We keep hearing the same complaint from diesel garages: the glow plugs are at the bottom of a narrow well, behind pipes and a manifold, and nothing in the drawer reaches them straight. I'd like us to make a deep 8 mm socket with a universal joint built in, for a 3/8 inch ratchet or extension (female square to ISO 1174-1, and the ratchet's own ball has to click in). It's a hand tool, never for impact drivers. Figure on 6,000 a year, mid-priced: a proper trade tool, but not a luxury one.

The worst engines look like this. The well is 15 mm wide and 40 mm deep, measured down to the foot of the plug's hexagon. The hexagon is 7 mm tall and 7.8 to 8 mm across flats, and the terminal above it is up to 6.5 mm thick and 30 mm long. Above the well, the tool has to go down through a 22 mm gap between pipes, and the ratchet must meet it no more than 100 mm above the hexagon's foot.

It has to turn all the way round while bent 35 degrees in any direction. The mechanic sets the angle by hand first, and the empty tool has to stay at that angle while he feels for the plug. Once the plug is loose it must come out with the tool, because a dropped one is a nightmare; plugs weigh up to 50 g. Plugs go in at about 10 N m, and seized ones can need 20 with the joint bent. I want 30 N m straight with no permanent damage. It'll live in oil, diesel and damp toolboxes, so it mustn't rust and should wipe clean.

# The design

**What the well and the pipes leave me**

The tool divides at the mouth of the well. Below it, everything must pass through 15 mm, including whatever holds the plug. Above it I have 22 mm between the pipes, so the joint belongs there. The ratchet must meet the tool within 100 mm of the hexagon's foot, so joint and drive end together get little more than half of that.

The main load is 30 N m straight. A seized plug at 20 N m with the joint bent 35 degrees peaks at 20 / cos 35 = 24 N m as the joint turns, so the straight case governs the torque. Bending adds side load on the pins, though, and I want that tested separately.

**The tube**

I make the tube 12 mm in diameter. Its plain length is 46 mm, so the wide part stays above a 40 mm well. The hexagon is 8.1 mm across flats and 7.5 mm deep. Behind it a 7.5 mm bore runs to 42 mm from the nose, which leaves 34.5 mm for a 30 mm terminal. In plain torsion the tube is lightly loaded: 30,000 x 6 / 1,725 = 104 MPa. The nose is the critical place, because the hexagon tries to burst it.

I therefore round the hexagon's corners into lobes of 0.4 mm radius that reach 4.65 mm from the axis. A sharp 8 mm plug reaches 4.62 mm, so the load falls on the flats and not on the corners.

**Which universal joint**

The classic joint has both axes crossing at one point. Two solid through pins can't share that point, so it needs one pin drilled to pass the other, a spider, or four short pins, each fixed in a very small space. I offset the axes along the tool instead. A square block between two forks carries two plain pins at right angles, 6 mm apart. With 5 mm holes that leaves a 1 mm web between them. The price is 6 mm of length, which I have.

The block is 12 mm square, in slots 12.2 mm wide. Both bodies are 19 mm in diameter, so each ear is 3.4 mm thick in the middle. A 16 mm body would leave 1.9 mm, with the pin's countersink still to come out of it.

The ears have round ends of 5.3 mm radius. They are 10.6 mm wide there, so each fork's ears pass between the other's, and a round end sweeps the same space whatever its own pivot does. The slot floors are 8 mm from the pins. A plain square block end, 5.5 mm past the pin, would sweep sqrt(5.5² + 6²) = 8.1 mm and strike the floor. Bevelled at 45 degrees to a 10.6 mm end, it sweeps 7.7 mm and clears. Swing then ends at about 64 degrees, where an ear's tip meets the other floor.

**Pins that can't walk out**

At 30 N m the ears push on each pin about 7.5 mm either side of the axis, so each ear carries 30,000 / 15 = 2,000 N. With a lever of up to 3 mm, a 4.9 mm shank sees 2,000 x 3 / 11.6 = about 520 MPa. Soft rivet wire would bend for good. A fully hard pin can't be riveted, and a clip or screw needs room that the ear hasn't got.

So the pin is both. It is headed from 23MnB4 boron steel and induction hardened along shank and neck, with the tail left soft. Then it is nickel plated, and baked at once, because plating can leave hydrogen that makes hardened steel brittle. It goes without the bodies' chrome, which would crack as the tail is spread. A knurled neck, 5.1 mm over its crests, grips one 5 mm ear hole. The tail is spread into the other hole and its 6 mm countersink. The ends are domed and 18.8 mm apart, so nothing stands outside the 19 mm body.

**Staying where it is put**

A coil spring round the joint would pull it straight, which is the opposite of what is asked. I want friction. A bought stainless disc spring, 10 x 5.2 x 0.25 mm, sits round each pin in a recess 0.2 mm deep in the block. With the 0.2 mm of slot play, that holds it at 0.4 mm high, down from 0.55 mm free. This is the middle of its travel, so tolerances either way still leave it pressed but not flat. Having no cut ends, it doesn't scrape the plated ear as a split wire washer would.

In ordinary spring steel it would press with about 50 N; stainless is a tenth less stiff and gives about 45 N. Rubbing at mean radii near 2.6 and 4.2 mm, that makes 45 x 0.1 x 6.8 = 31 N mm when oily. The socket body weighs about 44 g, centred some 31 mm from the farther pin, and with the block it asks about 14 N mm.

**Bringing the plug out**

The terminal fills the bore, so there is no place for a magnet behind the plug. The wall at a flat is only 1.95 mm, too thin for a coil spring behind a ball. Instead, two bought 1.9 mm balls of hardened stainless steel sit in opposite flats and one wire band round the nose presses both inward. Each seat narrows to a 1.6 mm mouth, so the ball stands 0.25 mm proud of the flat but can't fall in.

The band is three close turns of 0.5 mm stainless spring wire in a groove 2.1 mm wide. The groove's floor is 11.1 mm in diameter, which leaves 0.9 mm of wall at the lobes. That is the tool's thinnest loaded section, and I want it to take 35 N m to keep some margin, which no sum shows yet. With a plug in, the band stands at most 12.9 mm across over the balls, inside the 15 mm well.

**Drive end**

The square is 9.7 mm across and runs 13 mm from the face to the slot floor, where it breaks through. An inside groove of 11.2 mm diameter, 5.5 mm from the face, cuts a recess into each wall but misses the corners, so one turning cut makes all four detents. Their 30 degree flanks let a firm pull free the ratchet.

**Making 6,000 a year**

Both bodies are 42CrMo4, cold forged with the hexagon or square already punched in. That suits a blind opening better than broaching, and the volume carries the tools. They are then turned, milled, drilled, hardened and chrome plated against rust. Both have the same fork, so one set of cutters serves both.

The block is sawn from drawn 12 mm square bar, bevelled on the lathe, drilled, hardened and nickel plated. Block and bodies are baked straight after plating, as the pins are. The band is coiled from stainless spring wire. Balls and disc springs are bought, also in stainless. Blacking would be cheaper for all these small parts, but it needs oil and won't keep rust off in a damp toolbox.

**Putting it together**

Greased balls go into the nose from outside, and the band is opened over a tapered sleeve and let into its groove. A disc spring goes into the block and the drive fork slides on; a lead-in 0.6 mm wide inside each ear's tip rides up the washer's cone and presses it down. The first pin goes in and its tail is spread. The second washer, the socket body and the second pin follow in the same way.

**Check against the brief**

- Well, 15 x 40 mm: met, 12.9 mm at the widest and 46 mm of plain tube.
- Hexagon, 7 mm tall and 7.8 to 8 mm across flats: met, 7.5 mm deep and 8.1 mm across.
- Terminal, 6.5 x 30 mm: met, 7.5 x 34.5 mm.
- Pipe gap, 22 mm: met with the joint straight, at 19 mm. Already bent, the tool passes only if it leans along the gap. Bent 35 degrees across it, that's missed: 9.5 + 21 sin 35 + 9.5 cos 35 = about 29 mm. This stays open until the buyer tells us how high the pipes lie, and whether the angle can be set along the gap or below it. If it can't, the joint and drive end must become slimmer and shorter.
- Ratchet within 100 mm: met, 89 mm overall.
- Square and detent to ISO 1174-1: sized to suit; gauge after plating.
- Full turn at 35 degrees: met, as each pivot swings about 64 degrees.
- Holding its angle empty: 31 against 14 N mm by calculation; to be tested. An oily joint held level with a plug in it may sag.
- Lifting a 50 g plug: missed if the tool is knocked. I estimate 4.5 to 12 N on each ball, so at least 2 x 4.5 x 0.1 = 0.9 N of hold against 0.5 N; to be tested. That leaves only 0.4 N to spare, so a knock could still shake out an oily plug at the small end of the range. Before release the band must be wound to a smaller free diameter, so that it presses harder; the model doesn't have this yet. How small has to be worked out by trial: for set when opened over the nose, for the push an 8 mm plug needs, and with knocks on an oily 7.8 mm plug.
- 30 N m straight, 20 N m bent: to be tested. The roots of the lobes come close to local yield, and the soft pin tail has the least margin when bent, so samples are torqued both ways. First the stress at those roots, with groove and ball holes, and the side load on the tail have to be worked out. If either yields, the nose needs a thicker wall under the band, or the tail a larger countersink.
- Rust and wiping clean: the bodies are chrome plated, the block and pins nickel plated, and the disc springs, band and balls are stainless. The gaps in the joint can still hold dirt. Whether the plating survives riveting and rubbing, and the joint still holds its angle, is to be tested, as is the wiping.
- Mid-range cost: not costed; forging tools, plating, assembly and bought parts still have to be priced at 6,000 a year.

design.py (build123d, millimetres) builds the pieces and their assembly, and ends with product, the parts list, where each made piece names the folder of its shop programs. Its other words: bodies: what moves as one, the first standing still; joins: how the copies of a body hold; joints: a tree, each at 0 in the pose drawn; holds_by: the pair that keeps a setting, or hand, or load; flexible: thin and springy; stops: copies that meet at the end of a range; springs: their two ends; order: each copy with the way it comes from, and how far; show: about six seconds of the product at work; stands: false if it is held, hung or bolted down; set: formed after fitting; bends: pressed aside as the other moves; in_place: wound, tied or threaded where it sits; yearly: how many are made in a year; spec: the ratings, loads, sizes and flows of such a product; tolerances: datums, sizes and fits that matter, by piece.

FILE: design.py
"""Deep 8 mm glow plug socket with a pin-and-block universal joint and a ball grip."""
from math import asin, atan, cos, degrees, isclose, radians, sin, sqrt, tan

from build123d import *


# Fork, the same on both bodies: the pin lies along Y at z = 0, the body rises along +Z
BODY_D = 19
EAR_R = 5.3
FLANK_L = 3  # straight flank, from the pin
FLANK_R = 6  # sweep from the flank to the body
EDGE_R = 0.7  # polished rim of the ears
SLOT_W = 12.2
SLOT_R = 2
RAMP_W = 0.6  # lead-in inside the tip of each ear
RAMP = 30
FLOOR = 8  # pin to the floor of the slot
HOLE_D = 5
SEAT_D = 6  # countersink for the pin's ends
SEAT_DEPTH = 1
POINT = 118  # cone of the pin seats

# Drive body
DRIVE_L = 21  # pin to the drive face
HEEL_R = 1
SQUARE = 9.7  # 3/8 inch female square, ISO 1174-1
SQUARE_R = 0.6
SQUARE_END = FLOOR - 1  # the square breaks through into the slot
LEAD_IN_D = 12
DETENT_AT = 5.5  # recesses for the driver's ball, from the face, ISO 1174-1
DETENT_D = 11.2
DETENT_FLAT = 1.5
DETENT_RAMP = 30

# Socket body
NOSE = 62  # pin to the nose
NOSE_R = 0.9
TUBE_D = 12
HUB_L = 12  # pin to the shoulder
HUB_R = 1.5
SHOULDER_L = 2.5
NECK_R = 3
HEX = 8.1  # for an 8 mm hexagon, ISO 691: 8.03 to 8.15 after plating
HEX_DEPTH = 7.5
HEX_TURN = 15  # the flats with the balls, from X
RELIEF_R = 0.4  # lobes that keep the load off the plug's corners
RELIEF_AT = 4.25
MOUTH_D = 9.6
BORE_D = 7.5  # room for the plug's terminal
BORE_DEPTH = 42
GROOVE_Z = NOSE - 2.6
GROOVE_W = 2.1  # just takes the band, so that a wire always stays within 0.3 of each ball's crown
GROOVE_D = 11.1
GROOVE_R = 0.2

# Ball grip
BALL_D = 1.9
BALL_PROUD = 0.25
BALL_HOLE_D = 2  # it ends in a round cup
BALL_MOUTH_D = 1.6  # the ball rests on this narrower mouth
BALL_AT = HEX / 2 - BALL_PROUD + BALL_D / 2
BALL_TURNS = (HEX_TURN, HEX_TURN + 180)
WIRE_D = 0.5
BAND_TURNS = 3  # whole turns, so that three wires cross each ball; the ends lie midway between the balls
BAND_PITCH = WIRE_D + 0.01
# One wire bears on each ball, a quarter pitch off its crown. Drawn round; between the balls it lies on the groove
BAND_R = BALL_AT + sqrt(((BALL_D + WIRE_D) / 2) ** 2 - (BAND_PITCH / 4) ** 2)
BAND_FREE_R = 5.45  # 0.7 under the groove in its bore: about 3.6 N on a seated ball, 4.5 to 12 N on a plug

# Centre block, pins and friction washers
PITCH = 6  # pin to pin
BLOCK_W = 12
BLOCK_R = 0.5
BLOCK_END = 5.5  # pin to the block's end
BLOCK_TIP_D = 10.6  # the ends are bevelled to this at 45 degrees
PIN_D = HOLE_D - 0.1  # the shank is hardened into both ears; the tail stays soft for riveting
PIN_L = 18.9  # both ends are domed about the pin's middle, and lie within the body
KNURL_D = HOLE_D + 0.1  # over the crests of the neck under the head, tight in its ear
NECK_RUN = 0.3
HEAD_D = SEAT_D - 0.1
HEAD_R = 0.3
HOLLOW_D = 1.6
HOLLOW_DEPTH = 0.6
WASHER_OD, WASHER_ID, WASHER_T, WASHER_FREE = 10, 5.2, 0.25, 0.55  # disc spring DIN 2093 C
WASHER_H = WASHER_FREE - 0.15
RECESS_D = WASHER_OD + 0.2  # centres the washer on the hole
RECESS_DEPTH = WASHER_H - (SLOT_W - BLOCK_W)

BEND = 31  # at the drive body's pin
SWAY = 2  # at the socket body's pin
WORKING_ANGLE = 40  # it turns all round at this bend
SWING = 64  # each way from straight, until an ear's tip meets the other fork


def point_length(d):
    """Length of a seat's cone from its tip to the diameter d."""
    return d / 2 / tan(radians(POINT / 2))


SEAT_TIP = BODY_D / 2 - SEAT_DEPTH - point_length(SEAT_D)
BALL_CUP_AT = BALL_AT + (sqrt(BALL_HOLE_D**2 - BALL_MOUTH_D**2) - sqrt(BALL_D**2 - BALL_MOUTH_D**2)) / 2
DETENT_RUN = (DETENT_D - SQUARE) / 2 / tan(radians(DETENT_RAMP))


def drilled(d, tip):
    """A hole along Z that ends in a cone at z = tip and is open above."""
    with BuildPart() as hole:
        with BuildSketch(Plane.XZ):
            Polygon((0, tip), (d / 2, tip + point_length(d)), (d / 2, tip + BODY_D), (0, tip + BODY_D), align=None)
        revolve(axis=Axis.Z)
    return hole.part


def forked(blank):
    """Cuts the ears, the slot with its lead-in and the countersunk pin holes into a turned body."""
    seat = drilled(SEAT_D, SEAT_TIP)
    with BuildPart() as body:
        add(blank)
        with BuildSketch(Plane.XZ):
            with BuildLine():
                tip = CenterArc((0, 0), EAR_R, -90, 90)
                flank = Line(tip @ 1, (EAR_R, FLANK_L))
                flare = JernArc(flank @ 1, flank % 1, FLANK_R, -90)
                Polyline(flare @ 1, (EAR_R + FLANK_R, -BODY_D), (0, -BODY_D), tip @ 0)
            make_face()
            mirror(about=Plane.YZ)
        extrude(amount=BODY_D, both=True, mode=Mode.SUBTRACT)
        skin = body.faces().filter_by(GeomType.CYLINDER).filter_by(lambda f: isclose(f.radius or 0, BODY_D / 2))
        fillet([e for e in skin.edges() if e in body.edges(Select.NEW)], EDGE_R)
        with BuildSketch(Plane.YZ):
            with Locations((0, FLOOR - BODY_D / 2)):
                RectangleRounded(SLOT_W, BODY_D, SLOT_R)
            with Locations((0, -EAR_R)):
                Trapezoid(SLOT_W + 2 * RAMP_W, FLOOR, 90 - RAMP, align=(Align.CENTER, Align.MIN))
        extrude(amount=BODY_D, both=True, mode=Mode.SUBTRACT)
        with Locations(Rot(90, 0, 0)):
            Hole(HOLE_D / 2)
        with Locations(Rot(90, 0, 0), Rot(-90, 0, 0)):
            add(seat, mode=Mode.SUBTRACT)
    return body.part


def make_drive_body():
    with BuildPart() as body:
        with Locations((0, 0, DRIVE_L)):
            Cylinder(BODY_D / 2, DRIVE_L + EAR_R + 1, align=(Align.CENTER, Align.CENTER, Align.MAX))
        fillet(body.edges().sort_by(Axis.Z)[-1], HEEL_R)
        with BuildSketch(Plane.XY.offset(SQUARE_END)):
            RectangleRounded(SQUARE, SQUARE, SQUARE_R)
        extrude(amount=DRIVE_L, mode=Mode.SUBTRACT)
        with BuildSketch(Plane.XZ):
            Polygon((0, DRIVE_L - LEAD_IN_D / 2), (LEAD_IN_D / 2, DRIVE_L), (0, DRIVE_L), align=None)
            with Locations((DETENT_D / 2, DRIVE_L - DETENT_AT)):
                half, deep = DETENT_FLAT / 2, (DETENT_D - SQUARE) / 2
                Polygon((0, -half), (0, half), (-2 * deep, half + 2 * DETENT_RUN), (-2 * deep, -half - 2 * DETENT_RUN), align=None)
        revolve(axis=Axis.Z, mode=Mode.SUBTRACT)
    return forked(body.part)


def hexagon():
    """The six-point opening with its relieved corners."""
    with BuildSketch() as opening:
        RegularPolygon(HEX / 2, 6, major_radius=False, rotation=HEX_TURN + 30)
        fillet(opening.vertices(), RELIEF_R)  # each corner ends in the round of its lobe
        with PolarLocations(RELIEF_AT, 6, HEX_TURN + 30):
            Circle(RELIEF_R)
    return opening.sketch


def cupped():
    """A ball's seat along Z: the narrow mouth, and the round-ended hole behind it."""
    with BuildPart() as seat:
        with BuildSketch(Plane.XZ):
            with Locations((0, BALL_CUP_AT + TUBE_D / 2)):
                SlotCenterToCenter(TUBE_D, BALL_HOLE_D, rotation=90)
            Rectangle(BALL_MOUTH_D, TUBE_D, align=(Align.CENTER, Align.MIN))
            split(bisect_by=Plane.YZ)
        revolve(axis=Axis.Z)
    return seat.part


def make_socket_body():
    opening, ball_seat = hexagon(), cupped()
    with BuildPart() as body:
        with BuildSketch(Plane.XZ) as half:
            hub, neck, nose = (BODY_D / 2, HUB_L), (TUBE_D / 2, HUB_L + SHOULDER_L), (TUBE_D / 2, NOSE)
            bottom = NOSE - BORE_DEPTH
            Polygon((0, -EAR_R - 1), (BODY_D / 2, -EAR_R - 1), hub, neck, nose, (MOUTH_D / 2, NOSE), (BORE_D / 2, NOSE - (MOUTH_D - BORE_D) / 2),
                    (BORE_D / 2, bottom), (0, bottom - point_length(BORE_D)), align=None)
            for corner, radius in ((hub, HUB_R), (neck, NECK_R), (nose, NOSE_R)):
                fillet(half.vertices().sort_by_distance(corner)[0], radius)
            with Locations((GROOVE_D / 2, GROOVE_Z)):
                RectangleRounded(TUBE_D, GROOVE_W, GROOVE_R, align=(Align.MIN, Align.CENTER), mode=Mode.SUBTRACT)
        revolve(axis=Axis.Z)
        with BuildSketch(Plane.XY.offset(NOSE)):
            add(opening)
        extrude(amount=-HEX_DEPTH, mode=Mode.SUBTRACT)
        with Locations(*[Pos(0, 0, GROOVE_Z) * Rot(0, 0, turn) * Rot(0, 90, 0) for turn in BALL_TURNS]):
            add(ball_seat, mode=Mode.SUBTRACT)
    return forked(body.part)


# The block's two pivots; each one's Z runs along its pin, toward the washer
PIVOTS = (Rot(-90, 0, 0), Pos(0, 0, PITCH) * Rot(0, -90, 0))


def make_centre_block():
    with BuildPart() as block:
        with BuildSketch(Plane.XY.offset(-BLOCK_END)):
            RectangleRounded(BLOCK_W, BLOCK_W, BLOCK_R)
        extrude(amount=PITCH + 2 * BLOCK_END)
        with BuildSketch(Plane.XZ):
            tip, low, high = BLOCK_TIP_D / 2, -BLOCK_END, PITCH + BLOCK_END
            Polygon((0, low), (tip, low), (tip + BLOCK_END, 0), (tip + BLOCK_END, PITCH), (tip, high), (0, high), align=None)
        revolve(axis=Axis.Z, mode=Mode.INTERSECT)
        with Locations(*[pivot * Pos(0, 0, BLOCK_W / 2) for pivot in PIVOTS]):
            CounterBoreHole(HOLE_D / 2, RECESS_D / 2, RECESS_DEPTH)
    return block.part


def pin_end(neck, head):
    """Half section of a pin from its middle: the shank, the neck in the ear, and the domed end with its hollow."""
    top, ear = PIN_L / 2, SLOT_W / 2
    with BuildSketch() as half:
        Polygon((0, 0), (PIN_D / 2, 0), (PIN_D / 2, ear), (neck / 2, ear + NECK_RUN), *[(d / 2, SEAT_TIP + point_length(d)) for d in (neck, head)],
                (head / 2, top), (HOLLOW_D / 2, top), (0, top - HOLLOW_DEPTH), align=None)
        Circle(top, mode=Mode.INTERSECT)
        fillet(half.vertices().sort_by_distance((head / 2, top))[0], HEAD_R)
    return half.sketch


def make_pivot_pin():
    """As riveted: the knurled neck is tight in one ear; the tail fills the other ear and its countersink."""
    head, tail = pin_end(KNURL_D, HEAD_D), mirror(pin_end(HOLE_D, SEAT_D), about=Plane.XZ)
    with BuildPart() as pin:
        with BuildSketch(Plane.XZ):
            add([head, tail])
        revolve(axis=Axis.Z)
    return pin.part


def make_grip_band():
    with BuildPart() as band:
        with BuildLine():
            height = BAND_TURNS * BAND_PITCH
            coil = Helix(BAND_PITCH, height, BAND_R, center=(0, 0, -height / 2))
        with BuildSketch(Plane(coil @ 0, z_dir=coil % 0)):
            Circle(WIRE_D / 2)
        sweep(is_frenet=True)
    return band.part


def make_grip_ball():
    with BuildPart() as ball:
        Sphere(BALL_D / 2)
    return ball.part


def make_friction_washer():
    """A disc spring, pressed to its fitted height: its rim stands in the block's recess, its crown bears on the ear."""
    with BuildPart() as washer:
        with BuildSketch(Plane.XZ):
            Polygon((WASHER_OD / 2, 0), (WASHER_OD / 2, WASHER_T), (WASHER_ID / 2, WASHER_H), (WASHER_ID / 2, WASHER_H - WASHER_T), align=None)
        revolve(axis=Axis.Z)
    return washer.part


DRIVE = Pos(0, 0, BODY_D / 2) * Rot(0, 90, 0)
SHIFT = (SLOT_W - BLOCK_W) / 2  # each washer pushes the block against the far ear
BLOCK = Pos(0, -SHIFT, BODY_D / 2) * Rot(0, BEND - 90, 0)
SOCKET = BLOCK * Pos(-SHIFT, 0, PITCH) * Rot(SWAY, 0, 0) * Rot(0, 0, 90)
PINS = [BLOCK * pivot * Pos(0, 0, SHIFT) for pivot in PIVOTS]
WASHERS = [BLOCK * pivot * Pos(0, 0, BLOCK_W / 2 - RECESS_DEPTH) for pivot in PIVOTS]
BALLS = [SOCKET * Pos(0, 0, GROOVE_Z) * Rot(0, 0, turn) * Rot(0, 90, 0) * Pos(0, 0, BALL_AT) for turn in BALL_TURNS]

if __name__ == "__main__":
    pin, washer, ball = make_pivot_pin(), make_friction_washer(), make_grip_ball()
    assembly = Compound(children=[
        DRIVE * make_drive_body(),  # Drive body-1
        BLOCK * make_centre_block(),  # Centre block-1
        SOCKET * make_socket_body(),  # Socket body-1
        *[place * pin for place in PINS],  # Pivot pin
        *[place * washer for place in WASHERS],  # Friction washer
        *[place * ball for place in BALLS],  # Grip ball
        SOCKET * Pos(0, 0, GROOVE_Z) * Rot(0, 0, HEX_TURN + 90) * make_grip_band(),  # Grip band-1
    ])


def at(place):
    return list(place.position)


def way(place, sign=1):
    return list(sign * place.z_axis.direction)


def working(turn):
    """Both pivots after so many degrees of turning at the working angle, seen from the drive body."""
    lean, turn = radians(WORKING_ANGLE), radians(turn)
    return {"bend": degrees(atan(tan(lean) * cos(turn))) - BEND, "sway": degrees(asin(sin(lean) * sin(turn))) - SWAY}


STEEL = "alloy steel 42CrMo4"
PIN_STEEL = "bolt steel 23MnB4"
SPRING_STEEL = "stainless spring steel 1.4310"
product = {
    "name": "Glow plug socket 8 mm with universal joint",
    "yearly": 6000,
    "pieces": {  # the block's and pins' nickel plate and the bright stainless steel are shown as chrome
        "Drive body": {"folder": "drive_body", "material": STEEL, "finish": "chrome"},
        "Socket body": {"folder": "socket_body", "material": STEEL, "finish": "chrome"},
        "Centre block": {"folder": "centre_block", "material": STEEL, "finish": "chrome"},
        "Pivot pin": {"folder": "pivot_pin", "material": PIN_STEEL, "finish": "chrome", "set": True},
        "Grip band": {"folder": "grip_band", "material": SPRING_STEEL, "finish": "chrome", "flexible": True},
        "Grip ball": {"bought": f"BALL {BALL_D}", "material": "hardened stainless steel 1.4125", "finish": "chrome"},
        "Friction washer": {"bought": f"disc spring DIN 2093 C, {WASHER_OD} x {WASHER_ID} x {WASHER_T}, free height {WASHER_FREE}, 52 N",
                            "material": SPRING_STEEL, "finish": "chrome", "grams": 0.11},
    },
    "stands": False,  # held on a ratchet or an extension
    "bodies": {
        "drive": ["Drive body-1", "Pivot pin-1"],
        "block": ["Centre block-1", "Friction washer-1", "Friction washer-2"],
        "socket": ["Socket body-1", "Pivot pin-2", "Grip band-1"],
        "ball 1": ["Grip ball-1"],
        "ball 2": ["Grip ball-2"],
    },
    "joins": [["Pivot pin-1", "Drive body-1", "stake"], ["Pivot pin-2", "Socket body-1", "stake"], ["Grip band-1", "Socket body-1", "snap"]],
    "joints": [
        {"name": "bend", "type": "hinge", "on": "drive", "moves": "block", "at": at(PINS[0]), "axis": way(PINS[0]),
         "range": [-SWING - BEND, SWING - BEND], "holds_by": ["Centre block-1", "Drive body-1"]},
        {"name": "sway", "type": "hinge", "on": "block", "moves": "socket", "at": at(PINS[1]), "axis": way(PINS[1], -1),
         "range": [-SWING - SWAY, SWING - SWAY], "holds_by": ["Centre block-1", "Socket body-1"]},
        # A plug pushes a ball flush at most; past that it meets no stop but the band
        *[{"name": f"grip {n}", "type": "slide", "on": "socket", "moves": f"ball {n}", "at": at(place), "axis": way(place),
           "range": [0, BALL_PROUD], "holds_by": ["Grip band-1", f"Grip ball-{n}"]} for n, place in enumerate(BALLS, 1)],
    ],
    "stops": [
        *[{"joint": joint, "at": end - posed, "between": ["Socket body-1", "Drive body-1"]} for joint, posed in (("bend", BEND), ("sway", SWAY)) for end in (-SWING, SWING)],
        *[{"joint": f"grip {n}", "at": 0, "between": [f"Grip ball-{n}", "Socket body-1"]} for n in (1, 2)],
    ],
    "springs": [{"copy": f"Friction washer-{n}", "from": ["block", at(place)], "to": [fork, at(place * Pos(0, 0, WASHER_H))]}
                for n, fork, place in zip((1, 2), ("drive", "socket"), WASHERS)],
    "bends": [["Grip band-1", "Grip ball-1"], ["Grip band-1", "Grip ball-2"]],
    "order": [
        {"group": "nose", "steps": [
            {"put": ["Socket body-1"]},
            *[{"put": [f"Grip ball-{n}"], "from": way(place), "travel": 5} for n, place in enumerate(BALLS, 1)],
            {"put": ["Grip band-1"], "in_place": "opened"},  # sprung open on a thin taper sleeve (0.65% strain) and slid on over the nose
        ]},
        {"put": ["Centre block-1"]},
        {"put": ["Friction washer-1"], "from": way(PINS[0]), "travel": 5},  # both pivots are oiled
        {"put": ["Drive body-1"], "from": way(DRIVE), "travel": 20},  # the ear's lead-in rides up the washer's cone and presses it down
        {"put": ["Pivot pin-1"], "from": way(PINS[0]), "travel": 22},
        {"put": ["Friction washer-2"], "from": way(PINS[1]), "travel": 10},
        {"put": ["@nose"], "from": way(SOCKET), "travel": 20},
        {"put": ["Pivot pin-2"], "from": way(PINS[1]), "travel": 22},
    ],
    "show": [
        {"move": {"bend": -BEND, "sway": -SWAY}, "seconds": 0.8},
        {"move": {"grip 1": BALL_PROUD, "grip 2": BALL_PROUD}, "seconds": 0.4},
        {"move": working(0), "seconds": 0.8},
        *[{"move": working(turn), "seconds": 0.15, "steady": True} for turn in range(15, 361, 15)],
        {"move": {"bend": 0, "sway": 0, "grip 1": 0, "grip 2": 0}, "seconds": 0.6},
    ],
    # Slot and recess set the washer's squeeze, so each is held from the face on which block and ear bear
    "tolerances": {piece: {"datums": [[0, -width / 2, FLANK_L]], "features": [{"at": [0, width / 2 - sunk, FLANK_L], "place": 0.04}]}
                   for piece, width, sunk in (("Drive body", SLOT_W, 0), ("Socket body", SLOT_W, 0), ("Centre block", BLOCK_W, RECESS_DEPTH))},
    "spec": {"grams": 88},
}
